Fire brigades at fuel depots, warehouses and chemical works need a large stream close to the fire, where nobody should stand to steer it. They need a portable fire monitor that a crew carries in, connects to three hoses and then aims by radio. It throws water as a jet or a fog, and it must also throw expanded foam, changed over by hand without tools.

If the power fails, the monitor keeps its aim and the crew can still aim it by hand. It must stay where it was put at full flow. After use it must not hold water that could freeze.

The maker is a small firm for light-alloy castings and machined fittings. It can't cut hose-size threads in castings, and its lathe takes only short, compact castings.

| Need | Target or limit |
|---|---|
| Flow | 80 L/s with 1.0 MPa at the inlets |
| Hoses | three, 80 mm, for male snap ends 82 mm across (KYK80) |
| Pattern | straight jet to fog 90° wide, set remotely |
| Traverse / elevation | 80° in all / 35° to 70° |
| Aiming speed | at least 5°/s on each axis |
| Radio range | 100 m in the open |
| Battery | 30 minutes of continuous aiming on both axes |
| Safety | one stop control on the monitor cuts every drive, even if the electronics fail |
| Mass | 55 kg at most, without foam equipment |
| Ground area it stands on | 1.0 × 1.0 m |
| Height in use | 700 mm, without foam equipment |
| Stowed width | 750 mm |
| Environment | outdoors, −10 to 50 °C, electrics to IP65 |
| Volume | 150 a year |
| Works cost | €3,500 |

## Design

**What the recoil asks**

At 1.0 MPa water can leave at √(2 × 10⁶ / 1000) = 44.7 m/s. At 80 L/s it pushes back with 80 × 44.7 = 3.6 kN, over seven times the weight of a 48 kg monitor. I set the stops at 30° and 75°, and at 45° to each side, so that normal work stays clear of them.

**Decisions**

1. **The jet starts low and ahead of the pan axis.** The simple layout puts the nozzle on top of the pan swivel, about 410 mm up. At 35°, with feet 0.5 m out, recoil tips it with 2.95 kN × 0.41 m = 1.21 kN m. Recoil and weight hold it with (2.07 + 0.47) × 0.5 = 1.27 kN m, a margin of 5%. This nozzle would also stand over 800 mm high. I lead the water up, sideways and down again to a tilt axis 204 ahead and 173 above the floor. On the same feet the margin becomes more than threefold. The price is two more bends.

2. **Spikes hold a steep jet, and straps a low one.** At 55° the ground must hold 2.07 kN sideways under 3.42 kN, a grip of 0.6. At 30° it would need 1.4, which spikes can't promise. An 8 mm stainless plate under the neck has two 20 mm eyes for straps staked out ahead, one along each end of the pan's swing. Each is sized for 3.1 kN. Without straps a low jet would push the monitor back, so a hand screw in the tilt housing stops the tilt at 55°. The crew backs it out by five turns once both are taut, as the model shows it. They must turn it in again when the straps come off, and nothing forces them to. The jet must first be raised above 55°, as lower down the screw only tightens on the plain journal and guards nothing. At its current limit the tilt drive stalls at 150 × 4.7 / 3.5 = 200 N m. At a radius of 58 mm that is 3.4 kN, which gives the M8 stud about 350 MPa against a yield of 450.

3. **The legs fold.** Fixed legs of this spread would be about 845 wide and miss the stowed width. The rear legs fold by 146°, then the front ones by 104°. With the jet steep and panned aside, the front pair carries about 87% of the 3.5 kN downward, and the nearer foot 65% of that. With its share of the weight this foot takes 3.5 × 0.87 × 0.65 + 0.17 = 2.1 kN. At the crank's root, 45 × 12 mm, that gives 360 MPa of shear and 280 MPa of bending, about 680 MPa combined. So the legs are hardened 42CrMo4. At this thickness its standard yield is only 750 MPa, so a higher strength must be specified or the root widened. Sprung pins lock them in steel bushes.

4. **One flat casting joins the hoses.** The A356 manifold is a fan 110 thick with 8 mm walls. Two vanes tie floor to roof and guide the water. Arms join the front lugs to the neck. I estimate 110 MPa at their roots against a yield of 165, still to be tested.

5. **Both swivels are alike.** Each has two rows of 46 plastic balls in grooves turned in the aluminium. Steel balls would dent these at the estimated 490 N a ball. An O-ring at the journal's tip holds the water and another keeps dirt out. Seepage drains between them.

6. **Worms hold the aim.** A spur or planetary drive would need a brake. A one-start worm with a 4.9° lead angle doesn't run back while friction stays above about 0.08. A 60 W gearmotor gives 7 N m at 60 rpm. Through 58:1 at 38% efficiency that is about 150 N m and 6.2°/s.
   - Pan: the jet misses its axis by 23 mm, so recoil asks 3.6 kN × cos 30° × 0.023 m = 72 N m. With seals and balls I estimate 110 N m.
   - Tilt: the jet line crosses the axis, so only weight and drag remain. A foam tube, taken as 4 kg at 0.6 m, adds 24 N m.

7. **Dowels replace large threads.** Couplings and nozzle have a pilot, an O-ring and two 6 mm cross dowels. On the nozzle's 96 mm seal, pressure pushes with 7.2 kN, 3.6 kN a dowel. The square flange takes up to 3.6 kN × 0.313 m = 1.13 kN m. Four 8 mm dowels at a radius of 63 share it, 4.5 kN each.

8. **Long castings are split.** The pan housing is turned before its elbow is welded on. The tilt housing includes the second bend and is finished before it is welded to the return bend.

9. **A sliding sleeve shapes the stream.** A 72 mm baffle leaves an 8.2 mm gap, about 1,990 mm². That passes 89 L/s without losses, so up to 0.19 MPa may be lost on the way. The sleeve travels 30 mm on two PTFE rings, driven by a 750 N actuator. The foam tube hooks behind the sleeve's head with three latches. I estimate that the water pulls on it with 2.15 kN, and the actuator holds 2.5 kN at rest.

10. **The control box rides on the turret.** No cable crosses the pan joint, and only the actuator's crosses the tilt joint, in a slack loop. The three armoured leads have different pin counts. The drives are fed through two relays in series, and a latching stop button breaks both coils directly. At each start the controller closes one before the other, and refuses to go on if either has stuck. Each relay takes 29 × 13 mm of the 90 × 70 mm or so between the board's plugs. Current limits of 4.7 A for each gearmotor and 2.9 A for the actuator total 12.3 A, under the 15 A fuse.

**Making 150 a year**

- **Sand-cast A356-T6:** manifold, both housings, lower elbow, return bend and outlet elbow. Six metal dies at, say, €15,000 each would add €600 to every monitor in the first year, so the cost aim rules them out. Bosses get draft and machined faces get stock.
- **Turned 6061:** couplings, pan spigot, nozzle, sleeve and foam collar. Worms are turned from 420 steel, hardened and ground.
- **Milled 6061:** gear cases and actuator brackets.
- **Laser-cut and bent:** legs, anchor plate and box. The foam tube is rolled and welded, with a spun cone.
- **Moulded EPDM:** head bumper.
- **Bought:** gearmotors, actuator, throated worm wheels, encoders, bearings, balls, seals, drain valves, gauge, battery, radio and switches.

**Putting it together**

1. Weld each housing to its bend, then bore the pan housing's seal land and worm barrel.
2. Fit couplings, drain valve, locks and legs to the manifold. Pick a shim for each leg.
3. Screw down the pan spigot with its wheel and lower the housing over it. Feed the balls through side holes, then screw in the worm with one bearing pressed on.
4. Slip on the other bearing, then fit thrust bearings, encoder, motor and gears. Build the tilt the same way, and add its hand screw.
5. Bolt the square flange on its O-ring and dowels, then fit the tilt's hand shaft and both handwheels.
6. Hang the filled box, push on the nozzle and drive its dowels.
7. Build the foam tube. Test for leaks, travel and radio range.

For service, the worm screws out past a slip-fit bearing. The balls then run out and the seals can be changed. With the box off its bracket, clear of the leg locks below, its tray hangs 130 lower with the board's plugs in.

**Check against the brief**

| Target | Verdict |
|---|---|
| 80 L/s | To be tested. The 52 mm flap seats are tight, at 12.6 m/s, which can cost 0.08 of the 0.19 MPa allowed. All losses must first be summed, and the seats or the throat's gap widened if they come to more |
| Hoses | Met: three male ends, 82 mm |
| Jet to 90° fog | To be tested. The throat opens 100° |
| Foam, no tools | Latches need none. Foam quality to be tested. The actuator's holding margin is only 16%, so the pull must be measured, and a stronger actuator chosen if it is higher |
| Traverse, elevation | Met: 90°; 30° to 75°, below 55° with the hand screw backed out |
| 5°/s | Met: 6.2°/s at the gearmotor's rated speed |
| Keeps its aim | To be tested under vibration |
| Aimed by hand | To be tested for pan with a low jet at full flow. It needs about 5 N m, which would be 140 N at the rim of a 70 mm knob. On its 125 mm handwheel that is 5 N m / 0.0625 m = 80 N, a pull for one hand, plus the drag of the motor that turns with it. If the drag proves too much, the crew must throttle or raise the jet first, until the drive gets a clutch. The rim passes 9 mm from the tilt's hand shaft, where fingers must keep off. As it also turns under power, it needs a guard, which isn't in the model yet. Tilt has the same handwheel and the sleeve a knob |
| Stays put | To be tested. Below 55° only with straps, which cost set-up time. The hand screw guards this only if the crew has turned it in. That stays open: an interlock must free the low range only with the straps on. The buyer must also say what can hold them where paving takes no stakes |
| Radio 100 m | To be tested |
| Battery 30 min | Met when warm: 5 Ah / (2 × 3.5 A + 1 A for the electronics) = 37 min. To be tested at −10 °C, where the pack must still give 4 Ah or be made larger |
| Stop | Met by the box's button if the controller or a motor bridge fails, or if one relay's contacts weld, as the other still opens. A single relay would miss this. The transmitter works only through the controller |
| 55 kg | Not shown: 48 kg is only specified. The pieces' masses are to be added up from the model, and the monitor is to be weighed |
| Ground area | Met: about 0.85 × 0.75 m over the feet. At 30° the nozzle reaches about 0.4 m beyond them |
| Height 700 | Met: about 610 at 75°, sleeve forward |
| Stowed width 750 | Met: about 650, pan in the middle |
| No trapped water | To be tested. Valves at both low points open under 0.3 bar |
| −10 to 50 °C, IP65 | To be tested |
| 150 a year | Not shown. The processes need no costly dies, but foundry and machining hours for about three a week must be worked out |
| €3,500 | Not costed; a priced parts list is due before release. Sand castings, like drives on both axes and stock gearmotors serve it |

design.py (build123d, millimetres) builds the pieces and their assembly, and ends with product, the parts list, where each made piece names the folder of its shop programs. Its other words: bodies: what moves as one, the first standing still; joins: how the copies of a body hold; joints: a tree, each at 0 in the pose drawn; stops: copies that meet at the end of a range; couples: gears, screws, belts and cables; springs: their two ends; cables: drawn only; order: each copy with the way it comes from, and how far; show: about six seconds of the product at work; beside: lies by the product; carries: the load of its use; yearly: how many are made in a year; spec: the ratings, loads, sizes and flows of such a product; drives: what moves each axis; tools: tool points with their payload; tolerances: datums, sizes and fits that matter, by piece. Part 1 of 4:

FILE: design.py
"""Portable remote fire monitor, 80 L/s at 1.0 MPa: three inlets on four folding legs, pan and tilt by worm drives
a jet/fog nozzle with a linear actuator, a control box, a transmitter, and a foam tube that latches onto the nozzle."""
from collections import namedtuple
from functools import cache
from math import acos, atan2, cos, degrees, hypot, pi, radians, sin, tan

from build123d import *


# ---------------------------------------------------------------- kinds of feature
X, Y, Z = Vector(1, 0, 0), Vector(0, 1, 0), Vector(0, 0, 1)
COARSE = {3: 0.5, 4: 0.7, 5: 0.8, 6: 1, 8: 1.25, 10: 1.5, 12: 1.75}
POINT = 0.3  # length of a drill's point, in diameters
CUT = Mode.SUBTRACT
Bore = namedtuple("Bore", "at along d depth tap pitch kind", defaults=(0, 0, "drill"))  # tap: depth of thread; kind: drill, ream or flat
Bend = namedtuple("Bend", "a b angle radius k")  # the flange lies to the right of the line a to b


def tapped(at, along, d, thread, depth=None, pitch=None):
    pitch = pitch or COARSE[d]
    return Bore(at, along, d, depth or thread + 3 * pitch, thread, pitch)


def reamed(at, along, d, depth):
    return Bore(at, along, d, depth, kind="ream")


def tight(at, along, d, depth):
    """Reamed under size, for a pin or bush that is pressed in."""
    return reamed(at, along, round(d - (0.02 if d <= 4 else 0.03), 2), depth)


def spot(at, along, d, depth):
    return Bore(at, along, d, depth, kind="flat")


def polar(r, angle, z=0.0):
    return Vector(r * cos(radians(angle)), r * sin(radians(angle)), z)


def frame(at, z_dir, x_dir=None):
    return Location(Plane(Vector(at), x_dir=x_dir, z_dir=Vector(z_dir)))


def point(place, *at):
    return (place * Pos(*at)).position


def way(place, direction):
    return point(place, Vector(direction)) - place.position


def half(profile):
    """Half section of a round piece through (diameter, z)."""
    return Face(Wire.make_polygon([(d / 2, 0, z) for d, z in profile]))


def outline(corners, radius=0, z=0):
    face = Face(Wire.make_polygon([(x, y, z) for x, y in corners]))
    face = face if face.normal_at().Z > 0 else -face
    return face.fillet_2d(radius, face.vertices()) if radius else face


def oblong(x0, x1, y0, y1, radius=0, z=0):
    return outline([(x0, y0), (x1, y0), (x1, y1), (x0, y1)], radius, z)


def disc(d, x=0, y=0, z=0):
    return Face(Wire.make_circle(d / 2, Plane((x, y, z))))


def slot(a, b, width, z=0):
    """An oblong hole between two centres."""
    a, b = Vector(*a), Vector(*b)
    n = (b - a).normalized() * (width / 2)
    s = Z.cross(n)
    return Face(Wire([Edge.make_line(a - s, b - s), Edge.make_three_point_arc(b - s, b + n, b + s),
                      Edge.make_line(b + s, a + s), Edge.make_three_point_arc(a + s, a - n, a - s)])).moved(Pos(0, 0, z))


def arc_slot(r, a0, a1, width, z=0):
    m, w = (a0 + a1) / 2, width / 2
    return Face(Wire([Edge.make_three_point_arc(polar(r + w, a0, z), polar(r + w, m, z), polar(r + w, a1, z)),
                      Edge.make_three_point_arc(polar(r + w, a1, z), polar(r, a1, z) + polar(w, a1 + 90), polar(r - w, a1, z)),
                      Edge.make_three_point_arc(polar(r - w, a1, z), polar(r - w, m, z), polar(r - w, a0, z)),
                      Edge.make_three_point_arc(polar(r - w, a0, z), polar(r, a0, z) + polar(w, a0 - 90), polar(r + w, a0, z))]))


def hexagon(flats, z=0):
    return outline([tuple(polar(flats / 3 ** 0.5, a))[:2] for a in range(0, 360, 60)], z=z)


def rod(d, at, along, length, far_d=None):
    plane = Plane(Vector(at), z_dir=Vector(along))
    return Solid.make_cone(d / 2, far_d / 2, length, plane) if far_d is not None else Solid.make_cylinder(d / 2, length, plane)


def tube(d, bore, z0, z1):
    return Solid.revolve(half([(bore, z0), (d, z0), (d, z1), (bore, z1)]), 360, Axis.Z)


def drafted(d, at, along, length, draft=1.5):
    """A cast boss that narrows from its root."""
    return rod(d, at, along, length, d - 2 * length * tan(radians(draft)))


def spun(profile):
    return Solid.revolve(half(profile), 360, Axis.Z)


def turned(outside, inside=None, grooves=()):
    """Revolves a profile; both lists run from low z to high z. Grooves: (from diameter, to diameter, z0, z1)."""
    inside = inside or [(0, outside[0][1]), (0, outside[-1][1])]
    revolve(half([*outside, *inside[::-1]]), Axis.Z)
    for top, floor, z0, z1 in grooves:
        over = top + (0.6 if top > floor else -0.6)
        add(tube(max(over, floor), min(over, floor), z0, z1), mode=CUT)


def drilled(holes):
    """Drills, taps, reams and spot-faces; threads are plain, at their major diameter."""
    tools = []
    for h in holes:
        core = h.d - h.pitch
        steps = [(h.d, h.tap), (core, h.tap)] if 0 < h.tap < h.depth else []
        end = core if steps else h.d
        tip = 0 if h.kind == "flat" else POINT * end
        tools.append(frame(h.at, h.along) * spun([(0, -0.01), (h.d, -0.01), *steps, (end, h.depth), (0, h.depth + tip)]))
    for tool in tools:
        add(tool, mode=CUT)


def cove(d, r):
    """The blend where a pipe of diameter d rises from the plane z = 0."""
    arc = Edge.make_tangent_arc((d / 2 + r, 0, 0), -X, (d / 2 + 0.02, 0, 0.9 * r))
    return Solid.revolve(Face(Wire([arc, *Wire.make_polygon([arc @ 1, (d / 2 - 3, 0, 0.9 * r), (d / 2 - 3, 0, -3), (d / 2 + r, 0, -3), arc @ 0], close=False).edges()])), 360, Axis.Z)


def edges_where(part, test):
    return [e for e in part.edges() if e.geom_type != GeomType.LINE and all(test(e @ t) for t in (0.1, 0.5, 0.9))]


def pipe(corners, radii, d):
    """A round section led through straights and bends."""
    corners, edges = [Vector(c) for c in corners], []
    here = corners[0]
    for a, b, c, r in zip(corners, corners[1:], corners[2:], radii):
        u, v = (b - a).normalized(), (c - b).normalized()
        if (b - u * r - here).length > 1e-6:
            edges.append(Edge.make_line(here, b - u * r))
        edges.append(Edge.make_tangent_arc(b - u * r, u, b + v * r))
        here = b + v * r
    if (corners[-1] - here).length > 1e-6:
        edges.append(Edge.make_line(here, corners[-1]))
    return Solid.sweep(Face(Wire.make_circle(d / 2, Plane(corners[0], z_dir=corners[1] - corners[0]))), Wire(edges))


def allowance(bend, t):
    return radians(abs(bend.angle)) * (bend.radius + bend.k * t)


def fold(bend, t):
    """Where a flange of the flat goes when it is bent; with the bend's axis, and the way out along the flange."""
    a, b = Vector(*bend.a), Vector(*bend.b)
    along = (b - a).normalized()
    out = along.cross(Z)
    pivot = a - out * (allowance(bend, t) / 2) + Z * (t + bend.radius if bend.angle > 0 else -bend.radius)
    turn = Pos(pivot) * Location((0, 0, 0), tuple(-along), bend.angle) * Pos(-pivot)
    return turn * Pos(-out * allowance(bend, t)), Axis(pivot, -along), out


def bent(flat, t, bends):
    """A blank folded on the brake; its origin lies on the face that stays flat."""
    sheet = Solid.extrude(flat, Z * t)
    for bend in bends[::-1]:
        place, axis, out = fold(bend, t)
        a, b, step = Vector(*bend.a), Vector(*bend.b), out * (allowance(bend, t) / 2)
        more = (b - a).normalized() * 0.3
        gap = Solid.extrude(Face(Wire.make_polygon([p - Z for p in (a - more - step, b + more - step, b + more + step, a - more + step)])), Z * (t + 2))
        parts = sheet.cut(gap).solids()
        flange = max(parts, key=lambda s: (s.center() - a).dot(out))
        knee = Solid.revolve(Face(Wire.make_polygon([a - step, b - step, b - step + Z * t, a - step + Z * t])), abs(bend.angle), axis if bend.angle > 0 else axis.reverse())
        sheet = knee.fuse(place * flange, *(s for s in parts if s is not flange), tol=1e-4).solid()
    return sheet


def gear_outline(teeth, module, backlash, helix=0):
    """Involute teeth of 20 degrees, the first on +X."""
    across = module / cos(radians(helix))
    pressure = atan2(tan(radians(20)), cos(radians(helix)))
    r = teeth * across / 2
    base, tip, root = r * cos(pressure), r + module, r - 1.25 * module
    involute = lambda a: tan(a) - a
    flank = lambda q: degrees((pi * across / 2 - backlash) / (2 * r) + involute(pressure) - involute(acos(min(base / q, 1))))
    low, pitch, edges = max(base, root), 360 / teeth, []
    for k in range(teeth):
        at = lambda q, side, n=k: polar(q, n * pitch + side * flank(q))
        up, down = ([at(q, side) for q in (low, (low + tip) / 2, tip)] for side in (-1, 1))
        if low > root:
            edges += [Edge.make_line(at(root, -1), up[0]), Edge.make_line(down[0], at(root, 1))]
        edges += [Edge.make_three_point_arc(*up), Edge.make_line(up[2], down[2]), Edge.make_three_point_arc(*down[::-1]),
                  Edge.make_line(at(root, 1), at(root, -1, k + 1))]
    return Face(Wire(edges))


# ---------------------------------------------------------------- skeleton
PAN, PAN_SWING = 5, 45
ELEVATION, LOWEST = 75, 30
MANIFOLD_Z, PAN_Z, CROWN_Z = 108, 225, 410  # middle of the manifold, mouth of the pan housing, middle of the square flange
TILT_X, TILT_Z, TILT_Y, JET_Y = -204, 173, 43, -23  # tilt axis, mouth of its housing, jet line
WORM_SLOPE = 22  # of the tilt worm and its hand shaft
STROKE = 30  # of the pattern sleeve

TURRET = Rot(0, 0, PAN)
BASE = Pos(0, 0, MANIFOLD_Z)
NOZZLE = TURRET * Pos(TILT_X, JET_Y, TILT_Z) * Rot(0, ELEVATION - 90, 0)
SWIVELS = [TURRET * Pos(0, 0, PAN_Z), TURRET * frame((TILT_X, TILT_Y, TILT_Z), Y, (-sin(radians(WORM_SLOPE)), 0, cos(radians(WORM_SLOPE))))]
HANDS = [1, -1]  # the end of the worm that the gear case is on
CORD, GLAND_DEPTH, GLAND_WIDTH = 3, 2.4, 4  # O-rings and their grooves


def gland(d, z, inside=False):
    return (d, d + (2 if inside else -2) * GLAND_DEPTH, z - GLAND_WIDTH / 2, z + GLAND_WIDTH / 2)


def raised(profile, dz):
    return [(*p[:-1], p[-1] + dz) if len(p) == 2 else (*p[:2], p[2] + dz, p[3] + dz) for p in profile]


# ---------------------------------------------------------------- pinned joints of inlets and nozzle: a pilot, an O-ring, and two dowels that lie half in each piece
KEEPER_D, KEEPER_LENGTH, KEEPER_BITE = 6, 45, 4  # in place of pipe threads, which neither tap nor lathe here can cut in these castings
KEEPER_PLAY = 0.4  # to each wall and to the floor of a notch: hole and bore are cut in different set-ups, up to 0.2 apart; the water takes it up
KEEPER_NOTCH = KEEPER_D + 2 * KEEPER_PLAY
BORE, PIPE_D, PIPE_BORE = 86, 108, 94  # of the swivels and of the bends
STUB_PILOT, STUB_STEP, STUB_SEAL, STUB_LENGTH, STUB_GLAND, STUB_KEEPER_Z = 102, 27, 96, 38, 33.5, 17
STUB_PLAY, LEAD_IN = 0.06, 1 / tan(radians(30))  # an O-ring's lead-in is 1 deep and this long
STUB = [(STUB_PILOT - STUB_PLAY, 0), (STUB_PILOT - STUB_PLAY, STUB_STEP - 0.5 * LEAD_IN), (STUB_PILOT - STUB_PLAY - 1, STUB_STEP),
        (STUB_SEAL - STUB_PLAY, STUB_STEP), (STUB_SEAL - STUB_PLAY, STUB_LENGTH - LEAD_IN), (STUB_SEAL - STUB_PLAY - 2, STUB_LENGTH)]
SOCKET = [(STUB_PILOT + 1, 0), (STUB_PILOT, 0.5), (STUB_PILOT, STUB_STEP + 1), (STUB_SEAL + 1, STUB_STEP + 1), (STUB_SEAL, STUB_STEP + 2), (STUB_SEAL, STUB_LENGTH + 1)]


def keeper_notches(d, z):
    """Two straight notches in a pilot of diameter d, by which the dowels hold it in and clock it."""
    return [oblong(-d / 2, d / 2, side * (d / 2 - KEEPER_BITE - KEEPER_PLAY), side * d, z=z - KEEPER_NOTCH / 2) for side in (-1, 1)]


def keepers(d, z, start):
    """Where the two dowels begin; they run along +X."""
    return [frame((start, side * (d / 2 - KEEPER_BITE + KEEPER_D / 2), z), X) for side in (-1, 1)]


def keeper_hole(place):
    return tight(place.position, way(place, Z), KEEPER_D, KEEPER_LENGTH + 1)


# ---------------------------------------------------------------- drains: a sprung valve at each of the two low points opens when the pressure is off
DRAIN_D, DRAIN_PITCH, DRAIN_THREAD = 13.157, 1.337, 9  # Rp 1/4


def drain_hole(place, wall):
    return tapped(place.position, -way(place, Z), DRAIN_D, wall + 3, wall + 5.5, DRAIN_PITCH)


# ---------------------------------------------------------------- manifold
FAN_X, SPLAY = -356, 12  # the inlets' axes meet here
FACET, BOSS_FACE, BOSS_D = 636, 661, 92  # from that point
THICK, WALL = 110, 8  # wall
WIDTHS = [(0, 70), (40, 88), (80, 113), (130, 149), (175, 172), (220, 181), (260, 183), (300, 183)]  # x, half width
NECK_D, NECK_TOP, NECK_CORE, NECK_SEAT, NECK_SEAT_DEPTH, NECK_FLANGE = 160, 87, 98, 104, 15, 28
SEAT_R = 70
SEAT_SCREWS, SEAT_DOWEL = [polar(SEAT_R, 22.5 + 45 * k) for k in range(8)], polar(SEAT_R, 0)  # the dowel clocks the pan's stops
PAD = (154, 232, 83, 58)  # for the rating plate: from x, to x, half width, top
LUG_D, LOCK_R, STOP_R = 60, 22, 23.5
PIVOT_D, PIVOT_SOCKET, PIVOT_THREAD, STOP_DEPTH = 22, 22, 42, 20  # the cap's spigot takes the leg's moment in its socket
# a spike's 780 N sideways is 12.7 kN at the lock pin: its steel bush passes that to the casting at 90 MPa, and a hard plate takes the leg's prying
LOCK_BUSH, LOCK_EAR, LUG_PLATE_T = 16, 26, 4
LOCK_HEIGHT, LOCK_BORE, LOCK_GUIDE, LOCK_TRAVEL, SPRING_BORE, SPRING_SEAT = 50, 12, 22, 10, 9.5, 45  # above the leg
Lug = namedtuple("Lug", "x y under lock fold")  # right-hand side: pivot, underside, bearing of the lock pin (the stop dowel stands opposite), swing of the leg
REAR_LUG, FRONT_LUG = Lug(201, 200, -52, 107, 146), Lug(44, 130, -32, 145, -104)
LUGS = [(lug, side) for lug in (REAR_LUG, FRONT_LUG) for side in (-1, 1)]
WEB, PIVOT_BOSS = 18, 8
# an arm ties each front lug to the neck, as its foot takes up to 2.1 kN: reach, width and depth; and of its gusset, reach, width and height
ARM, GUSSET = [(40, 96, 50), (84, 84, 50), (104, 70, 30), (hypot(FRONT_LUG.x, FRONT_LUG.y), 54, 30)], [(56, 90, 26), (106, 66, 1)]
KNEE_BEARING, KNEE_ROOM = 196, 50  # the arm is relieved where the open leg's knee passes under it
VANE_REACH, VANE_SECTIONS = (445, 645), [(0, 9), (30, 10), (40, 13), (45, 19), (49, 27)]  # from the point where the inlets' axes meet; height, thickness
# below 55 degrees the spikes alone don't hold the recoil (3.1 kN along the ground at 30). The crew hooks two straps to a plate under the neck and stakes them out ahead, one along each end of
# the pan's swing: at every pan both pull, 3.1 kN at most, and the spikes take no side load, only a couple of 190 N m of the 600 that they hold
ANCHOR_Z, ANCHOR_SCREWS, ANCHOR_WIDTH, ANCHOR_T = -55.5, (-8, 26), 34, 8
ANCHOR_EYES, ANCHOR_EYE, ANCHOR_RIM, ANCHOR_KNEE, ANCHOR_DIP = [(-58, side * 16) for side in (-1, 1)], 20, 10, -28, 28  # the eyes are bent down, and leave a hook 30 of room over the rim
FLOOR_DRAIN, FLOOR_DRAIN_BOSS = frame((115, 0, -60), -Z), 28
SUMP_D, SUMP_DEPTH = 18, 4  # cored over the drain's boss, which so is no thicker than the valve's thread is long
INLETS = [Pos(FAN_X, 0, 0) * Rot(0, 0, a) * frame((BOSS_FACE, 0, 0), X, Z) for a in (-SPLAY, 0, SPLAY)]  # x up, z outward
INLET_PILOT, INLET_SEAL, INLET_STEP, INLET_END, INLET_KEEPER_Z = 76, 73, -18, -32, -9.5
INLET_CORE = 62  # leaves each boss a wall of 15 as cast, through which its riser feeds its root and dowel pads
KEEPER_PAD, KEEPER_PAD_D = 32, 15  # under each boss; each dowel takes 2.1 kN on a line 17 long, and beds in 0.2 wide
INLET_KEEPERS = [place * p for place in INLETS for p in keepers(INLET_PILOT, INLET_KEEPER_Z, -KEEPER_PAD)]


def on_lug(lug, side, r=0, bearing=0, z=0):
    return Vector(lug.x, side * lug.y, z) + polar(r, side * bearing)


def fan(grow):
    """The flat, round-sided body."""
    return Solid.make_loft([(Plane.YZ.offset(x) * slot((THICK / 2 - w, 0), (w - THICK / 2, 0), THICK + 2 * grow)).outer_wire() for x, w in WIDTHS])


def behind(facet, edge=0):
    """All that lies behind the three rear facets, which lean in from the parting and have round edges."""
    h, lean = THICK / 2, 1.6
    side = [Edge.make_line((facet, 0, 0), (facet - lean, 0, h - edge))]
    if edge:
        side += [Edge.make_tangent_arc(side[0] @ 1, side[0] % 1, (facet - lean - 1.1 * edge, 0, h + 0.5))]
    side += [Edge.make_line(side[-1] @ 1, (side[-1] @ 1) + Vector(-0.5, 0, 20)), ]
    side += [Edge.make_line(side[-1] @ 1, (800, 0, (side[-1] @ 1).Z))]
    section = Face(Wire([*side, *(e.mirror(Plane.XY) for e in side), Edge.make_line(side[-1] @ 1, (800, 0, -(side[-1] @ 1).Z))]))
    wedge = Solid.extrude(section.moved(Pos(0, -260, 0)), Y * 520)
    return [Pos(FAN_X, 0, 0) * Rot(0, 0, a) * wedge for a in (-SPLAY, 0, SPLAY)]


def bowl(d, floor, top, edge):
    r = d / 2
    return Solid.revolve(Face(Wire([Edge.make_line((0, 0, floor), (r - edge, 0, floor)), Edge.make_tangent_arc((r - edge, 0, floor), X, (r - 0.1, 0, floor + edge - 1)),
                                    *Wire.make_polygon([(r - 0.1, 0, floor + edge - 1), (r, 0, 0), (r - top * 0.025, 0, top), (0, 0, top), (0, 0, floor)], close=False).edges()])), 360, Axis.Z)


def arm(side):
    section = lambda r, w, z0, z1: (Plane.YZ.offset(r) * outline([(-w / 2, z0), (0.025 * abs(z1 - z0) - w / 2, z1), (w / 2 - 0.025 * abs(z1 - z0), z1), (w / 2, z0)])).outer_wire()
    lofts = [section(r, w, 0, -h) for r, w, h in ARM], [section(r, w, -2, h - 2) for r, w, h in GUSSET]
    beam, gusset = (Solid.make_loft(sections, True).rotate(Axis.Z, side * degrees(atan2(FRONT_LUG.y, FRONT_LUG.x))) for sections in lofts)
    knee = [tuple(on_lug(FRONT_LUG, side, r, KNEE_BEARING))[:2] for r in (0, 80)]
    return [beam.cut(Solid.make_loft([slot(*knee, KNEE_ROOM + more, FRONT_LUG.under - down).outer_wire() for more, down in ((0, 1), (3, 25))])), gusset]


@cache
def manifold_skin():
    with BuildPart() as skin:
        add(fan(0).cut(*behind(FACET, 12)))
        add((fan(2.5) & Compound([behind(FACET - 26)[0].fuse(*behind(FACET - 26)[1:])])).solid().cut(*behind(FACET - 16)))  # bead round the rear
        for side in (-1, 1):
            web = lambda inset, z: outline([(x, side * y) for x, y in ((REAR_LUG.x - 12, REAR_LUG.y + 25 - inset), (FRONT_LUG.x + 2, FRONT_LUG.y + 12 - inset),
                                            (FRONT_LUG.x - 20 + inset, FRONT_LUG.y - 6), (FRONT_LUG.x - 2 + inset, 60), (REAR_LUG.x + 10 - inset, 150), (REAR_LUG.x + 10 - inset, REAR_LUG.y))], z=z)
            loft([web(0, 0), web(1, -WEB)], ruled=True)
        fillet(edges_where(skin, lambda p: abs(p.Z) < 0.01 and FRONT_LUG.x - 10 < p.X < REAR_LUG.x + 10), 6)
        add(bowl(NECK_D, -THICK / 2 - 2, NECK_TOP, 48))
        fillet(edges_where(skin, lambda p: p.X > 0 and 0 < p.Z < THICK / 2 + 0.1 and abs(hypot(p.X, p.Y) - NECK_D / 2 + 1) < 1.1), 10)
        for place in INLETS:
            add(place * rod(BOSS_D, (0, 0, FACET - BOSS_FACE - 14), Z, BOSS_FACE - FACET + 14))
            fillet(edges_where(skin, lambda p: (q := point(place.inverse(), p)).Z < -1 and abs(hypot(q.X, q.Y) - BOSS_D / 2) < 0.05), 4)
        x0, x1, w, top = PAD
        loft([oblong(x0 - 3, x1 + 3, -w - 3, w + 3, 7, THICK / 2 - 4), oblong(x0, x1, -w, w, 4, top)])
        fillet([e for e in skin.edges(Select.LAST) if abs(e.center().Z - THICK / 2) < 0.01 and x0 - 3 < e.center().X < x1 + 3 and abs(e.center().Y) < w + 3], 2.5)
        add([*arm(-1), *arm(1)])
        add([drafted(KEEPER_PAD_D, p.position + Z * KEEPER_PAD, -Z, KEEPER_PAD) for p in INLET_KEEPERS])
        add(FLOOR_DRAIN * rod(FLOOR_DRAIN_BOSS - 4, (0, 0, 0), -Z, 6, FLOOR_DRAIN_BOSS))
        for lug, side in LUGS:
            lock, seat = on_lug(lug, side, LOCK_R, lug.lock), lug.under - LUG_PLATE_T + LOCK_HEIGHT
            add([drafted(LUG_D + 2, on_lug(lug, side), -Z, -lug.under, 1.2), drafted(LOCK_EAR + 2, lock, -Z, -lug.under, 1.2), drafted(24, on_lug(lug, side), Z, PIVOT_BOSS, 3)])
            if seat > 0:
                add(drafted(LOCK_EAR - 1, lock, Z, seat, 3))
    return skin.part.solid()


@cache
def manifold_room():
    """The waterway as the core leaves it, with two guide vanes that tie top to bottom."""
    h = THICK / 2 - WALL
    with BuildPart() as room:
        add(fan(-WALL).cut(*behind(BOSS_FACE + INLET_END)))
        add(bowl(NECK_D - 2 * WALL, -h - 0.5, NECK_TOP - NECK_FLANGE, 41))
        add(rod(NECK_CORE, (0, 0, 0), Z, NECK_TOP + 1, NECK_CORE - 2))
        for place in INLETS:
            add(place * rod(INLET_CORE, (0, 0, INLET_END - 8), Z, 9 - INLET_END))
        add(rod(SUMP_D, (FLOOR_DRAIN.position.X, 0, -h - SUMP_DEPTH), Z, SUMP_DEPTH + 1, SUMP_D + 2 * (SUMP_DEPTH + 1)))
        for side in (-1, 1):
            ends = [tuple(X * FAN_X + polar(r, side * SPLAY / 2))[:2] for r in VANE_REACH]
            for up in (-1, 1):
                loft([slot(*ends, width, up * z) for z, width in VANE_SECTIONS], ruled=True, mode=CUT)
        loft([slot(*((x, 0) for x in ANCHOR_SCREWS), width, z) for width, z in ((34, -h - 2), (20, ANCHOR_Z + 25))], mode=CUT)
    return room.part.solid()


def lug_holes(lug, side):
    """From below: pivot and stop dowel."""
    pivot = on_lug(lug, side, z=lug.under)
    return [tapped(pivot, Z, 12, PIVOT_THREAD + 2, PIVOT_BOSS - lug.under + 8), spot(pivot, Z, PIVOT_D, PIVOT_SOCKET), tight(on_lug(lug, side, -STOP_R, lug.lock, lug.under), Z, 6, STOP_DEPTH)]


MANIFOLD_BELOW = [*(h for lug, side in LUGS for h in lug_holes(lug, side)), *(tapped((x, 0, ANCHOR_Z), Z, 10, 14.5, 17.5) for x in ANCHOR_SCREWS), *map(keeper_hole, INLET_KEEPERS)]
MANIFOLD_THROUGH = [*(reamed(on_lug(lug, side, LOCK_R, lug.lock, lug.under), Z, LOCK_BUSH, 2 - REAR_LUG.under) for lug, side in LUGS),
                    drain_hole(FLOOR_DRAIN, WALL - SUMP_DEPTH - THICK / 2 - FLOOR_DRAIN.position.Z)]
MANIFOLD_ABOVE = [*(tapped(p + Z * NECK_TOP, -Z, 8, 18.5, 21.5) for p in SEAT_SCREWS), tight(SEAT_DOWEL + Z * NECK_TOP, -Z, 6, 10)]
INLET_BORE = [(INLET_SEAL, INLET_END - 3), (INLET_SEAL, INLET_STEP - LEAD_IN), (INLET_SEAL + 2, INLET_STEP), (INLET_PILOT, INLET_STEP), (INLET_PILOT, -1), (INLET_PILOT + 2, 0)]


def make_manifold():
    with BuildPart() as manifold:
        add(manifold_skin())
        add(manifold_room(), mode=CUT)
        add(spun([(0, NECK_TOP - NECK_SEAT_DEPTH), (NECK_SEAT, NECK_TOP - NECK_SEAT_DEPTH), (NECK_SEAT, NECK_TOP - 1), (NECK_SEAT + 2, NECK_TOP), (0, NECK_TOP + 1)]), mode=CUT)
        for place in INLETS:
            add(place * spun([(0, INLET_END - 3), *INLET_BORE, (0, 1)]), mode=CUT)
        extrude(disc(NECK_D, z=ANCHOR_Z), 3, dir=-Z, mode=CUT)
        drilled([*MANIFOLD_BELOW, *MANIFOLD_THROUGH, *MANIFOLD_ABOVE])
    return manifold.part


ANCHOR_HALF, ANCHOR_TIP = ANCHOR_EYES[1][1] + ANCHOR_EYE / 2 + ANCHOR_RIM, ANCHOR_EYES[1][0] - ANCHOR_EYE / 2 - ANCHOR_RIM
ANCHOR_BEND = Bend((ANCHOR_KNEE, ANCHOR_HALF), (ANCHOR_KNEE, -ANCHOR_HALF), -ANCHOR_DIP, 1.5 * ANCHOR_T, 0.43)
ANCHOR_LIP = fold(ANCHOR_BEND, ANCHOR_T)[0]
ANCHOR_HOLES = [*(Bore((x, 0, ANCHOR_T), -Z, 10.5, ANCHOR_T + 1) for x in ANCHOR_SCREWS), *(Bore(point(ANCHOR_LIP, *eye, ANCHOR_T), -way(ANCHOR_LIP, Z), ANCHOR_EYE, ANCHOR_T + 1) for eye in ANCHOR_EYES)]


def anchor_flat():
    side = [(ANCHOR_SCREWS[1] + ANCHOR_WIDTH / 2, ANCHOR_WIDTH / 2 - 2), (ANCHOR_KNEE + 10, ANCHOR_HALF), (ANCHOR_TIP, ANCHOR_HALF)]
    return outline([*side, *((x, -y) for x, y in side[::-1])], 14)


def make_anchor_plate():
    with BuildPart() as plate:
        add(bent(anchor_flat(), ANCHOR_T, [ANCHOR_BEND]))
        drilled(ANCHOR_HOLES)
    return plate.part


PLATE_T = 1


def rating_plate_flat():
    return oblong(-27, 27, -71, 71, 2)


def make_rating_plate():
    with BuildPart() as plate:
        extrude(rating_plate_flat(), PLATE_T)
    return plate.part


# ---------------------------------------------------------------- inlets: 80 mm male snap ends (Machino type, KYK80) with check flaps
SNAP_D, SNAP_NECK, SNAP_LENGTH, SNAP_BORE = 82, 42, 62, 62
FLAP_SEAT, FLAP_D, FLAP_T, FLAP_SEAL_T, FLAP_TAB = 52, 56, 6, 1.5, 10
FLAP_Z = INLET_END - 0.8 * FLAP_SEAL_T - FLAP_T  # the flap lies true when the water has squeezed its seal by a fifth
HINGE_X, HINGE_Z, EAR_END, EAR_BORE, EAR_Y = 31.5, FLAP_Z + FLAP_T / 2, INLET_END - 7.5, 59, (5.3, 10)
INLET_GLAND = gland(INLET_SEAL, -26)
INLET_OUT = [(INLET_SEAL - 1.5, EAR_END), (INLET_SEAL - 0.08, EAR_END + 1.5), (INLET_SEAL - 0.08, INLET_STEP), (INLET_PILOT - 0.08, INLET_STEP), (INLET_PILOT - 0.08, SNAP_NECK),
             (SNAP_D, SNAP_NECK), (SNAP_D, SNAP_LENGTH - 2), (SNAP_D - 3, SNAP_LENGTH)]
INLET_IN = [(EAR_BORE, EAR_END), (EAR_BORE, INLET_END), (FLAP_SEAT, INLET_END), (FLAP_SEAT, INLET_END + 5), (SNAP_BORE - 2, INLET_KEEPER_Z), (SNAP_BORE + 4, SNAP_NECK),
            (SNAP_BORE + 4, SNAP_LENGTH - 2), (SNAP_BORE + 8, SNAP_LENGTH)]
INLET_PIN_HOLE = tight((HINGE_X, -EAR_Y[1], HINGE_Z), Y, 3, 2 * EAR_Y[1] + 2)


def inlet_ears():
    return [oblong(20, 45, side * EAR_Y[0], side * EAR_Y[1], z=EAR_END - 1) for side in (-1, 1)]


def make_inlet():
    with BuildPart() as inlet:
        turned(INLET_OUT, INLET_IN, [INLET_GLAND])
        extrude(keeper_notches(INLET_PILOT, INLET_KEEPER_Z), KEEPER_NOTCH, dir=Z, mode=CUT)
        extrude(disc(100, z=EAR_END - 1).cut(*inlet_ears()), INLET_END - EAR_END + 1, dir=Z, mode=CUT)
        drilled([INLET_PIN_HOLE])
    return inlet.part


RELEASE_D, RELEASE_BORE = SNAP_D + 0.3, INLET_PILOT + 0.08  # lying on its play, it still lifts the hose's claws clear of the head
RELEASE_OUT = [(99, 0), (100, 0.5), (100, 2.5), (99, 3), (RELEASE_D, 3), (RELEASE_D, 33), (RELEASE_D - 2, 34)]
RELEASE_IN = [(RELEASE_BORE + 1, 0), (RELEASE_BORE, 0.5), (RELEASE_BORE, 34)]


def make_release_ring():
    with BuildPart() as ring:
        turned(RELEASE_OUT, RELEASE_IN)
    return ring.part


FLAP_PIN_HOLE = Bore((HINGE_X, -FLAP_TAB / 2, FLAP_T / 2), Y, 3.2, FLAP_TAB + 2)


def flap_flat():
    return disc(FLAP_D).fuse(oblong(0, HINGE_X + 3, -FLAP_TAB / 2, FLAP_TAB / 2, 1)).clean().face()


def make_flap():
    with BuildPart() as flap:
        extrude(flap_flat(), FLAP_T, dir=Z)
        drilled([FLAP_PIN_HOLE])
    return flap.part


def flap_seal_flat():
    return disc(FLAP_D).cut(disc(FLAP_SEAT - 14)).face()


def make_flap_seal():
    with BuildPart() as seal:
        extrude(flap_seal_flat(), FLAP_SEAL_T, dir=Z)
    return seal.part


# ---------------------------------------------------------------- legs; each blank has its pivot at the origin and its outer part along +X
LEG_T, LEG_ROOT, LEG_TIP, LEG_BEND_R, LEG_K, EYE_D = 12, 45, 27, 25, 0.43, 62
LEG_EDGE = 0.3  # the rims are broken by this much, as the monitor is carried by its legs; an edge break is left undrawn
REAR_HEADING, REAR_LENGTH, REAR_BEND_X = 34, 373, 60
FRONT_HEADING, FRONT_LENGTH, FRONT_SHIFT, FRONT_KNEE, FRONT_BENDS_X, FRONT_DIP = 122, 347, 78, 45, (85, 165), 9
FOOT_D, FOOT_LENGTHS, SPIKE_LENGTH, FOOT_STUD = 26, (12, 46), 10, LEG_T  # rear, front
Leg = namedtuple("Leg", "lug heading tip bends foot")


def tip_place(leg):
    place = Location()
    for bend in leg.bends:
        place *= fold(bend, LEG_T)[0]
    return place * Pos(*leg.tip)


def standing(make):
    """The leg whose last bend sets its spike on the floor."""
    low, high = -20, 20.01
    for _ in range(40):
        leg = make(angle := (low + high) / 2)
        height = MANIFOLD_Z + leg.lug.under - LUG_PLATE_T - LEG_T + point(tip_place(leg), 0, 0, -leg.foot - SPIKE_LENGTH).Z
        low, high = (low, angle) if height > 0 else (angle, high)
    return leg


def across_leg(x, y, angle):
    return Bend((x, y - LEG_ROOT / 2), (x, y + LEG_ROOT / 2), angle, LEG_BEND_R, LEG_K)


REAR_LEG = standing(lambda a: Leg(REAR_LUG, REAR_HEADING, (REAR_LENGTH, 0), [across_leg(REAR_BEND_X, 0, a)], FOOT_LENGTHS[0]))
FRONT_LEGS = {side: standing(lambda a: Leg(FRONT_LUG, FRONT_HEADING, (FRONT_LENGTH, side * FRONT_SHIFT), [across_leg(x, side * FRONT_SHIFT, b) for x, b in zip(FRONT_BENDS_X, (-FRONT_DIP, a))],
                                           FOOT_LENGTHS[1])) for side in (-1, 1)}
LEGS = [(REAR_LEG, -1), (REAR_LEG, 1), (FRONT_LEGS[-1], -1), (FRONT_LEGS[1], 1)]
LEG_PLACES = [BASE * Pos(on_lug(leg.lug, side, z=leg.lug.under - LUG_PLATE_T - LEG_T)) * Rot(0, 0, side * leg.heading) for leg, side in LEGS]


def leg_flat(leg, side):
    (length, y), w, knee = leg.tip, LEG_ROOT / 2, leg.bends[-1].a[0] + 25
    if y:
        bearing = degrees(atan2(y, FRONT_KNEE - 22))
        mitre = w * tan(radians(abs(bearing) / 2))
        n, corner = polar(w, bearing + 90), Vector(FRONT_KNEE - 22, y)
        root = [-n, corner + Vector(side * mitre, -w), Vector(knee, y - w)], [Vector(knee, y + w), corner + Vector(-side * mitre, w), n]
    else:
        root = [Vector(0, -w), Vector(knee, -w)], [Vector(knee, w), Vector(0, w)]
    bar = outline([tuple(p)[:2] for p in (*root[0], Vector(length, y - LEG_TIP / 2), Vector(length, y + LEG_TIP / 2), *root[1])])
    if y:
        for p, radius in zip((root[0][1], root[1][1])[::side], (25, 57)):
            bar = bar.fillet_2d(radius, [bar.vertices().sort_by_distance(p)[0]])
    start, end = sorted(side * (leg.lug.lock + 180 - leg.heading - turn) for turn in (0, leg.lug.fold))
    notch = Face(Wire([Edge.make_three_point_arc(*(polar(STOP_R - 3.4, a) for a in (start - STOP_HALF, (start + end) / 2, end + STOP_HALF))),
                       Edge.make_line(polar(STOP_R - 3.4, end + STOP_HALF), polar(34, end + STOP_HALF)),
                       Edge.make_three_point_arc(*(polar(34, a) for a in (end + STOP_HALF, (start + end) / 2, start - STOP_HALF))),
                       Edge.make_line(polar(34, start - STOP_HALF), polar(STOP_R - 3.4, start - STOP_HALF))]))
    return bar.fuse(disc(EYE_D), disc(LEG_TIP, length, y)).clean().face().cut(notch).face()


NOSE_D = 10  # of the lock pin
OVERTRAVEL = 1  # past each lock hole, so that the lock pin takes the load and the stop dowel none
STOP_HALF = 90 - degrees(acos(3.02 / STOP_R)) + OVERTRAVEL


def leg_holes(leg, side):
    tip = tip_place(leg)
    locks = [Bore(polar(LOCK_R, side * (leg.lug.lock - leg.heading - turn), LEG_T), -Z, NOSE_D + 0.2, LEG_T + 1) for turn in (0, leg.lug.fold)]
    return [Bore((0, 0, LEG_T), -Z, PIVOT_D + 0.25, LEG_T + 1), *locks, tapped(point(tip, 0, 0, LEG_T), -way(tip, Z), 12, LEG_T + 4, LEG_T + 7)]


def make_leg(leg, side):
    with BuildPart() as part:
        add(bent(leg_flat(leg, side), LEG_T, leg.bends))
        drilled(leg_holes(leg, side))
    return part.part


def make_rear_leg():
    return make_leg(REAR_LEG, 1)


def make_left_front_leg():
    return make_leg(FRONT_LEGS[-1], -1)


def make_right_front_leg():
    return make_leg(FRONT_LEGS[1], 1)


LUG_PLATE_HOLES = [Bore((x, 0, LUG_PLATE_T), -Z, d, LUG_PLATE_T + 1) for x, d in ((0, PIVOT_D + 0.25), (LOCK_R, LOCK_BUSH + 0.25), (-STOP_R, 6.3))]


def lug_plate_flat():
    face = disc(LUG_D).fuse(disc(LOCK_EAR, LOCK_R)).clean().face()
    return face.fillet_2d(8, [v for v in face.vertices() if abs(v.Y) > 1])


def make_lug_plate():
    with BuildPart() as plate:
        extrude(lug_plate_flat(), LUG_PLATE_T, dir=Z)
        drilled(LUG_PLATE_HOLES)
    return plate.part


# the leg bears on a shim, close to the spigot. Leg and lug plate are as rolled, 15.3 to 17.5 together, so the shim is picked (0.1 to 2.2) to leave 0.1 to 0.3 of play
CAP_D, CAP_T, CAP_PLAY, LEG_SHIM_D, LEG_SHIM = 56, 8.5, 0.2, 30, 1.5
CAP_DROP = LUG_PLATE_T + LEG_T + CAP_PLAY + LEG_SHIM
CAP_END = CAP_DROP + PIVOT_SOCKET
CAP_OUT = [(CAP_D - 4, -CAP_T), (CAP_D, 2 - CAP_T), (CAP_D, -0.5), (CAP_D - 1, 0), (PIVOT_D - 0.1, 0), (PIVOT_D - 0.1, CAP_END - 0.5), (PIVOT_D - 1.1, CAP_END)]
CAP_IN = [(26.9, -CAP_T), (12.5, 7.2 - CAP_T), (12.5, CAP_END)]


def make_leg_cap():
    with BuildPart() as cap:
        turned(CAP_OUT, CAP_IN)
    return cap.part


def foot_profile(length):
    return [(FOOT_D - 3, -length), (FOOT_D, 1.5 - length), (FOOT_D, 0), (12, 0), (12, FOOT_STUD - 1.3), (9.4, FOOT_STUD)]


FOOT_RELIEF = (12, 9.4, 0, 2.65)


def spike_hole(length):
    return tapped((0, 0, -length), Z, 6, 8.5, 10.2)


def make_foot(length):
    with BuildPart() as foot:
        turned(foot_profile(length), grooves=[FOOT_RELIEF])
        drilled([spike_hole(length)])
    return foot.part


def make_rear_foot():
    return make_foot(FOOT_LENGTHS[0])


def make_front_foot():
    return make_foot(FOOT_LENGTHS[1])


SPIKE_OUT = [(1, -SPIKE_LENGTH), (12, -3), (12, 0), (6, 0), (6, 6.3), (4.6, 7)]
SPIKE_RELIEF = (6, 4.6, 0, 1.6)


def make_spike():
    with BuildPart() as spike:
        turned(SPIKE_OUT, grooves=[SPIKE_RELIEF])
    return spike.part


PIN_NOSE, PIN_STEM, PIN_THREAD = 9.5, 5, 9
LOCK_PIN_OUT = [(NOSE_D - 1.5, -PIN_NOSE), (NOSE_D, 1 - PIN_NOSE), (NOSE_D, 0.3), (LOCK_BORE - 0.15, 0.3), (LOCK_BORE - 0.15, LOCK_GUIDE), (PIN_STEM, LOCK_GUIDE),
                (PIN_STEM, LOCK_HEIGHT + PIN_THREAD - 0.6), (PIN_STEM - 1.2, LOCK_HEIGHT + PIN_THREAD)]
LOCK_SPRING = dict(wire=0.8, outer=8.6, active_coils=9, free_length=31, fitted_length=SPRING_SEAT - LOCK_GUIDE, ends="closed")


def make_lock_pin():
    with BuildPart() as pin:
        turned(LOCK_PIN_OUT)
    return pin.part


LOCK_BUSH_OUT = [(LOCK_BUSH - 0.08, 0), (LOCK_BUSH - 0.08, LOCK_HEIGHT - 0.8), (LOCK_BUSH - 1, LOCK_HEIGHT)]  # bonded in its reamed hole
LOCK_BUSH_HOLES = [Bore((0, 0, 0), Z, PIN_STEM + 0.5, LOCK_HEIGHT + 1), spot((0, 0, 0), Z, SPRING_BORE, SPRING_SEAT), spot((0, 0, 0), Z, LOCK_BORE, LOCK_GUIDE + LOCK_TRAVEL)]


def make_lock_bush():
    with BuildPart() as bush:
        turned(LOCK_BUSH_OUT)
        drilled(LOCK_BUSH_HOLES)
    return bush.part


def make_coil(spring):
    with BuildPart() as coil:
        add(tube(spring["outer"], spring["outer"] - 2 * spring["wire"], 0, spring["fitted_length"]))
    return coil.part


def make_lock_spring():
    return make_coil(LOCK_SPRING)


LOCK_KNOB_OUT = [(12, 0), (13, 0.5), (13, 16), (23, 21), (26, 24), (26, 28), (23, 31), (16, 33)]
LOCK_KNOB_HOLE = tapped((0, 0, 0), Z, PIN_STEM, PIN_THREAD + 2)


def make_lock_knob():
    with BuildPart() as knob:
        turned(LOCK_KNOB_OUT)
        drilled([LOCK_KNOB_HOLE])
    return knob.part


# ---------------------------------------------------------------- swivel, the same for pan and tilt; z runs from the housing's mouth inward
HOUSING_D, HOUSING_LENGTH, HOUSING_CORE = 140, 110, 85
LAND, SEAL_D, LAND_PLAY, SPIGOT_END, SPIGOT_FLANGE = 121, 98, 0.4, 92, 12
BALL, RACE_R, RACES, BALLS = 7.94, 4, (17, 43), 46  # 5/16 inch balls in two rows; plastic, as steel ones would dent the aluminium races at 490 N a ball
DUST_Z, SEAL_Z, NIPPLE_Z, STOP_Z, WEEP_Z, LOW_WEEP_Z = 6, 86, 30, 55.5, 78, 10.5
WORM_X, WORM_Z, WHEEL_WIDTH, WHEEL_TEETH, WORM_MODULE = 70, 70, 18, 58, 2
WHEEL_Z = WORM_Z - WHEEL_WIDTH / 2
LEAD_ANGLE = 4.86
LEAD = pi * WORM_MODULE / cos(radians(LEAD_ANGLE))
WORM_D = 2 * WORM_X - WHEEL_TEETH * LEAD / pi
BARREL_D, BARREL_HALF, BARREL_BORE, BARREL_BLEND, BLOCK_THREAD, BLOCK_PITCH = 46, 53, 34, 8, 36, 2
RIB_R, RIB_WIDTH, HALL_ANGLE, HALL_R = 72.6, 24, 45, 68.5  # a plug seated on the rib ends at the floor of its race
FILL_ANGLE = 90  # the balls go in where the recoil's moment doesn't load them
PLATE_SCREWS = [(x, y) for x in (-16, 16) for y in (-21, 21)]
# lower elbow and return bend are plugged in, clocked by a dowel and butt-welded, 4 deep on their registers and dressed flush, as the lathe can't swing them with their housings
REGISTER_D, REGISTER, CLOCK_D, CLOCK_DEPTH = 100, 5, 3, 6
CLOCK_AT, PAN_SEAM = Vector(48, 0, -REGISTER - 0.5), Pos(0, 0, HOUSING_LENGTH)  # on a seam, z points out of the housing
BOX_BOSS_X, BOX_BOSS_Y = (-30, 30), -76
SPIGOT_TURNS = [-PAN, 180 + (ELEVATION - LOWEST) / 2]  # in their housings
STOP_NOTCHES = [(180, PAN_SWING), (0, (ELEVATION - LOWEST) / 2)]  # middle, half length: pan, tilt
NOTCH_WIDTH, NOTCH_DEPTH, STOP_SCREW_R = 10, 10.5, 73
# a hand screw stops the tilt at the lowest jet that the spikes hold without straps; it is drawn backed out by five turns, as with the straps on
UNSTRAPPED, HAND_SCREW_ANGLE, HAND_SCREW_LENGTH, HAND_SCREW_OUT = 55, 250, 15, 6.25
MAGNET_ANGLES = [[180 + HALL_ANGLE + s * (PAN_SWING - 2) for s in (-1, 1)], [-HALL_ANGLE + s * ((ELEVATION - LOWEST) / 2 - 2) for s in (-1, 1)]]
WHEEL_PINS = [polar(52.3, a) for a in (75, 105, 255, 285)]


def barrel_end(side):
    """On the end face of the worm's barrel: z outward, x away from the swivel."""
    return frame((WORM_X, side * BARREL_HALF, WORM_Z), Y * side, X)


# the journal is the same on the pan's spigot and on the outlet elbow; each is one piece with its stop notch, so that the stops are true to the base and to the jet
JOURNAL = [(LAND - LAND_PLAY, -1), (LAND - LAND_PLAY, WHEEL_Z - 2), (LAND - LAND_PLAY - 4, WHEEL_Z), (SEAL_D + 0.1, WHEEL_Z), (SEAL_D + 0.1, WHEEL_Z + WHEEL_WIDTH - 1),
           (SEAL_D - LAND_PLAY, WHEEL_Z + WHEEL_WIDTH), (SEAL_D - LAND_PLAY, SPIGOT_END - 2), (SEAL_D - 1.5, SPIGOT_END)]
JOURNAL_GLANDS = [gland(LAND, DUST_Z), gland(SEAL_D, SEAL_Z)]
WHEEL_DOWEL_HOLES = [tight(p + Z * WHEEL_Z, -Z, 4, 10) for p in WHEEL_PINS]
MAGNET_HOLES = [[Bore(polar(LAND / 2, a, NIPPLE_Z), -polar(1, a), 6.1, 3.6) for a in angles] for angles in MAGNET_ANGLES]
SEAT_D, SEAT_Z, SEAT_T, SEAT_PILOT = 156, MANIFOLD_Z + NECK_TOP - PAN_Z, 14, 14
WAIST_D, WAIST_TOP = 106, -2  # the seat's hexagon screws stand in a gap of 16 under the housing; the waist gives a spanner room to check them with the turret on
SEAT_GLAND = gland(NECK_SEAT, SEAT_Z - SEAT_PILOT / 2)
SPIGOT_OUT = [*raised([(NECK_SEAT - 1.5, -SEAT_PILOT), (NECK_SEAT - 0.06, 2 - SEAT_PILOT), (NECK_SEAT - 0.06, 0), (SEAT_D - 1, 0), (SEAT_D, 0.5), (SEAT_D, SEAT_T - 1), (SEAT_D - 2, SEAT_T),
                       (LAND - LAND_PLAY, SEAT_T)], SEAT_Z), *JOURNAL[1:]]
SPIGOT_WAIST = (LAND - LAND_PLAY, WAIST_D, SEAT_Z + SEAT_T + 0.5, WAIST_TOP)
SPIGOT_IN = [*raised([(BORE + 8, -SEAT_PILOT), (BORE + 4, 2 - SEAT_PILOT), (BORE, SEAT_T)], SEAT_Z), (BORE, SPIGOT_END - 2), (BORE + 2, SPIGOT_END)]
SEAT_HOLES = [*(Bore(p + Z * SEAT_Z, Z, 9, SEAT_T + 1) for p in SEAT_SCREWS), reamed(SEAT_DOWEL + Z * SEAT_Z, Z, 6.03, 10)]


def races():
    return [Solid.make_torus(LAND / 2, RACE_R, Plane((0, 0, z))) for z in RACES]


def stop_notch(i):
    middle, length = STOP_NOTCHES[i]
    return arc_slot(LAND / 2, middle - length, middle + length, NOTCH_WIDTH, WHEEL_Z - NOTCH_DEPTH)


def hand_notch():
    """It leaves the hand screw free from the steepest jet down to the lowest without straps."""
    start = HAND_SCREW_ANGLE - SPIGOT_TURNS[1]
    return arc_slot(LAND / 2, start - 2, start + ELEVATION - UNSTRAPPED, NOTCH_WIDTH, WHEEL_Z - NOTCH_DEPTH)


def make_spigot():
    with BuildPart() as spigot:
        turned(SPIGOT_OUT, SPIGOT_IN, [SEAT_GLAND, SPIGOT_WAIST, *JOURNAL_GLANDS])
        add(races(), mode=CUT)
        extrude(stop_notch(0), NOTCH_DEPTH + 1, dir=Z, mode=CUT)
        drilled(WHEEL_DOWEL_HOLES + MAGNET_HOLES[0] + SEAT_HOLES)
    return spigot.part


HOUSING_IN = [(LAND + 2, 0), (LAND, 2), (LAND, WHEEL_Z + WHEEL_WIDTH + 1), (SEAL_D + 1.5, WHEEL_Z + WHEEL_WIDTH + 1), (SEAL_D, WHEEL_Z + WHEEL_WIDTH + 2.5), (SEAL_D, SPIGOT_END + 1),
              (BORE + 4, SPIGOT_END + 1)]
REGISTER_SOCKET = [(REGISTER_D, CLOCK_AT.Z), (REGISTER_D, -0.5), (REGISTER_D + 1, 0)]
PAN_HOUSING_IN = [*HOUSING_IN, *raised([(BORE + 4, CLOCK_AT.Z), *REGISTER_SOCKET], HOUSING_LENGTH)]
CONE_Z = 99  # the pan housing ends in a cone, which opens 60 degrees to the torch under the square flange


def rib_angles(side):
    """Of the stop screw, of the ball holes, and on the tilt of the hand screw."""
    return [180, -side * FILL_ANGLE, *[HAND_SCREW_ANGLE] * (side < 0)]


def housing_wall(z):
    """It leans away from the parting, which lies at the worm."""
    return HOUSING_D - 2 * abs(z - WORM_Z) * tan(radians(1.1)), z


@cache
def barrel_blend():
    """The cove between housing and worm barrel; its edges run out under their skins."""
    with BuildPart() as blend:
        add([frame((0, 0, WORM_Z - 40), Z, -X) * rod(HOUSING_D - 3, (0, 0, 0), Z, 80), frame((WORM_X, -80, WORM_Z), Y, X) * rod(BARREL_D - 2, (0, 0, 0), Z, 160)])
        fillet(edges_where(blend, lambda p: abs(hypot(p.X - WORM_X, p.Z - WORM_Z) - BARREL_D / 2 + 1) < 0.1 and abs(p.Y) < 60), BARREL_BLEND)
        extrude(oblong(20, 100, 1 - BARREL_HALF, BARREL_HALF - 1, z=WORM_Z), CONE_Z - WORM_Z - 0.5, both=True, mode=Mode.INTERSECT)
    return blend.part.solid()

def housing_skin(side, top, stock=0):
    """As cast; top: its profile above the parting; with stock on the faces that are machined."""
    with BuildPart() as skin:
        turned([housing_wall(-stock), housing_wall(WORM_Z), *top])
        add(rod(BARREL_D, (WORM_X, -BARREL_HALF - stock, WORM_Z), Y, 2 * (BARREL_HALF + stock)))
        for end in (-1, 1):
            pad = lambda inset, z: oblong(WORM_X - 24 + inset, WORM_X + 25 - inset, side * (BARREL_HALF - 17 + inset), side * (BARREL_HALF + stock), z=z)
            loft([pad(0, WORM_Z), pad(0.7, WORM_Z + end * 27)], ruled=True)
        rib = lambda inset, z: oblong(LAND / 2 + 2, RIB_R + 2.5 - inset, inset - RIB_WIDTH / 2, RIB_WIDTH / 2 - inset, 3, z)
        for angle in rib_angles(side):
            loft([face.rotate(Axis.Z, angle) for face in (rib(1.5, 6), rib(0, WORM_Z))], ruled=True)
        for x in BOX_BOSS_X * (side > 0):
            add(rod(17, (x, BOX_BOSS_Y - stock, WORM_Z), Y, 20 + stock))
        add(barrel_blend())
    return skin.part.solid()


def in_rib(angle, z, d, pitch):
    wall = RIB_R - LAND / 2
    return tapped(polar(RIB_R, angle, z), -polar(1, angle), d, wall + 3, wall + 6, pitch)


def barrel_holes(side, end):
    """What is drilled from one end of the barrel: the gear plate's threads, or the ball holes and the box's threads."""
    if end == side:
        return [tapped(point(barrel_end(end), x, y, 0), -Y * end, 5, 9.5, 11.5) for x, y in PLATE_SCREWS]
    return [*(in_rib(rib_angles(side)[1], z, 10, 1) for z in RACES), *(tapped((x, BOX_BOSS_Y, WORM_Z), Y, 6, 13, 15) for x in BOX_BOSS_X if side > 0)]


def housing_side_holes(side):
    """Grease nipple and stop screw in the rib, and the Hall switch."""
    hall = 180 + side * HALL_ANGLE
    return [in_rib(180, NIPPLE_Z, 6, 1), in_rib(180, STOP_Z, 8, 1.25),
            spot(polar(HOUSING_D / 2, hall, NIPPLE_Z), -polar(1, hall), 16, HOUSING_D / 2 - HALL_R), tapped(polar(HALL_R, hall, NIPPLE_Z), -polar(1, hall), 8, 11, 13, 1)]


# What seeps past a water seal runs out at the lowest points. The pan stands mouth down: one drain leads down from the floor of the worm's barrel, and one, sheltered by the barrel,
# lies just above the dust seal. The tilt lies on its side, with its weep hole underneath
BARREL_DRAIN = Vector(sin(radians(20)), 0, -cos(radians(20)))
PAN_WEEPS = [Bore(Vector(WORM_X, 0, WORM_Z) + BARREL_DRAIN * (BARREL_D / 2), -BARREL_DRAIN, 4, 10), Bore((HOUSING_D / 2, 0, LOW_WEEP_Z), -X, 3, 11)]
TILT_WEEP = Bore((-HOUSING_D / 2, 0, WEEP_Z), X, 3, 11)


def clock_hole(seam):
    return tight(point(seam, CLOCK_AT), -way(seam, Z), CLOCK_D, CLOCK_DEPTH)


def clock_slot():
    """In the end of a register, in the frame of its seam."""
    return oblong(CLOCK_AT.X - 6, CLOCK_AT.X + 6, -CLOCK_D / 2 - 0.03, CLOCK_D / 2 + 0.03, z=-1)


def make_housing(side, skin, rooms, holes):
    with BuildPart() as housing:
        add(skin)
        for room in rooms:
            add(room, mode=CUT)
        add(races(), mode=CUT)
        extrude([oblong(RIB_R, RIB_R + 5, -20, 20).rotate(Axis.Z, a) for a in rib_angles(side)], WORM_Z + 1, dir=Z, mode=CUT)
        add(rod(BARREL_BORE, (WORM_X, -BARREL_HALF, WORM_Z), Y, 2 * BARREL_HALF), mode=CUT)
        for end in (-1, 1):
            add(barrel_end(end) * rod(BLOCK_THREAD, (0, 0, 0), -Z, 14), mode=CUT)
            drilled(barrel_holes(side, end))
        drilled([*housing_side_holes(side), *holes])
    return housing.part


def make_pan_housing():
    skin = housing_skin(HANDS[0], [housing_wall(CONE_Z), (PIPE_D, HOUSING_LENGTH)])
    return make_housing(HANDS[0], skin, [spun([(0, 0), *PAN_HOUSING_IN, (0, HOUSING_LENGTH)])], [*PAN_WEEPS, clock_hole(PAN_SEAM)])


SHAFT, WORM_SHOULDER, WORM_NECK, WORM_TURNS, WORM_ENDS = 12, 29, 17, 6, (-90, 124)
WORM_TIP, WORM_ROOT = WORM_D + 2 * WORM_MODULE, WORM_D - 2.5 * WORM_MODULE
WORM_GAP = LEAD / 2 + 0.05 - 2.5 * WORM_MODULE * tan(radians(20))  # width of the thread's groove at its root
KEY, KEY_LENGTH, KEY_DEPTH, KEY_Z, CROSS_PIN_Z = 4, 18, 2.5, 15, 112  # DIN 6885; KEY_Z from the barrel's end
# one bearing is pressed on (k5) before the worm goes in; all else slips on (g6), so that the worm screws out again through the other bearing, and the swivel comes apart
SHAFT_TIGHT, SHAFT_SLIP, TIGHT_END = SHAFT + 0.01, SHAFT - 0.01, WORM_SHOULDER + 8
WORM_OUT = [(SHAFT - 1, WORM_ENDS[0]), (SHAFT_SLIP, WORM_ENDS[0] + 0.5), (SHAFT_SLIP, -WORM_SHOULDER), (WORM_NECK, -WORM_SHOULDER), (WORM_NECK, -WORM_TURNS * LEAD / 2),
            (WORM_TIP, -WORM_TURNS * LEAD / 2), (WORM_TIP, WORM_TURNS * LEAD / 2), (WORM_NECK, WORM_TURNS * LEAD / 2), (WORM_NECK, WORM_SHOULDER), (SHAFT_TIGHT, WORM_SHOULDER),
            (SHAFT_TIGHT, TIGHT_END), (SHAFT_SLIP, TIGHT_END), (SHAFT_SLIP, WORM_ENDS[1] - 0.5), (SHAFT - 1, WORM_ENDS[1])]
WORM_PIN_HOLE = tight((SHAFT / 2, 0, CROSS_PIN_Z), -X, 4, SHAFT + 2)


def keyseat(z):
    """On the +X side of a shaft, from z upward."""
    return Plane.YZ.offset(SHAFT / 2 - KEY_DEPTH) * slot((0, z + KEY / 2), (0, z + KEY_LENGTH - KEY / 2), KEY)


WORM_KEYSEATS = (BARREL_HALF + KEY_Z, -BARREL_HALF - KEY_Z - KEY_LENGTH)


def make_worm():
    """One start, right-handed; the crest lies on +X at z = 0."""
    root = 180 * WORM_GAP / LEAD
    flank = 360 * (WORM_TIP - WORM_ROOT) / 2 * tan(radians(20)) / LEAD
    crest = 180 - root - flank
    spiral = lambda s: Edge.make_spline([polar(WORM_TIP / 2 - (WORM_TIP - WORM_ROOT) / 2 * k / 10, s * (crest + flank * k / 10)) for k in range(11)])
    section = Face(Wire([Edge.make_three_point_arc(*(polar(WORM_TIP / 2, a) for a in (-crest, 0, crest))), spiral(1),
                         Edge.make_three_point_arc(*(polar(WORM_ROOT / 2, a) for a in (180 - root, 180, 180 + root))), spiral(-1)]))
    turn = Solid.extrude_linear_with_rotation(section, (0, 0, 0), Z * LEAD, 360)
    with BuildPart() as worm:
        turned(WORM_OUT[:5])
        add([Pos(0, 0, (k - WORM_TURNS / 2) * LEAD) * turn for k in range(WORM_TURNS)], clean=False)
        add(spun([(0, WORM_OUT[7][1]), *WORM_OUT[7:], (0, WORM_ENDS[1])]), clean=False)
        for z in WORM_KEYSEATS:
            extrude(keyseat(z), KEY, dir=X, mode=CUT, clean=False)
        drilled([WORM_PIN_HOLE])
    return worm.part


# the wheel is throated by a hob of the worm's shape, so that they touch along a line: 340 MPa at 110 N m, 460 at 200
WHEEL_R, WHEEL_BACKLASH, HOB_R = WORM_X - WORM_D / 2, 0.1, WORM_TIP / 2 + 0.2 * WORM_MODULE
WHEEL_IN = [(SEAL_D + 1, 0), (SEAL_D, 0.5), (SEAL_D, WHEEL_WIDTH)]
WHEEL_PIN_HOLES = [Bore(p, Z, 4.2, 10) for p in WHEEL_PINS]
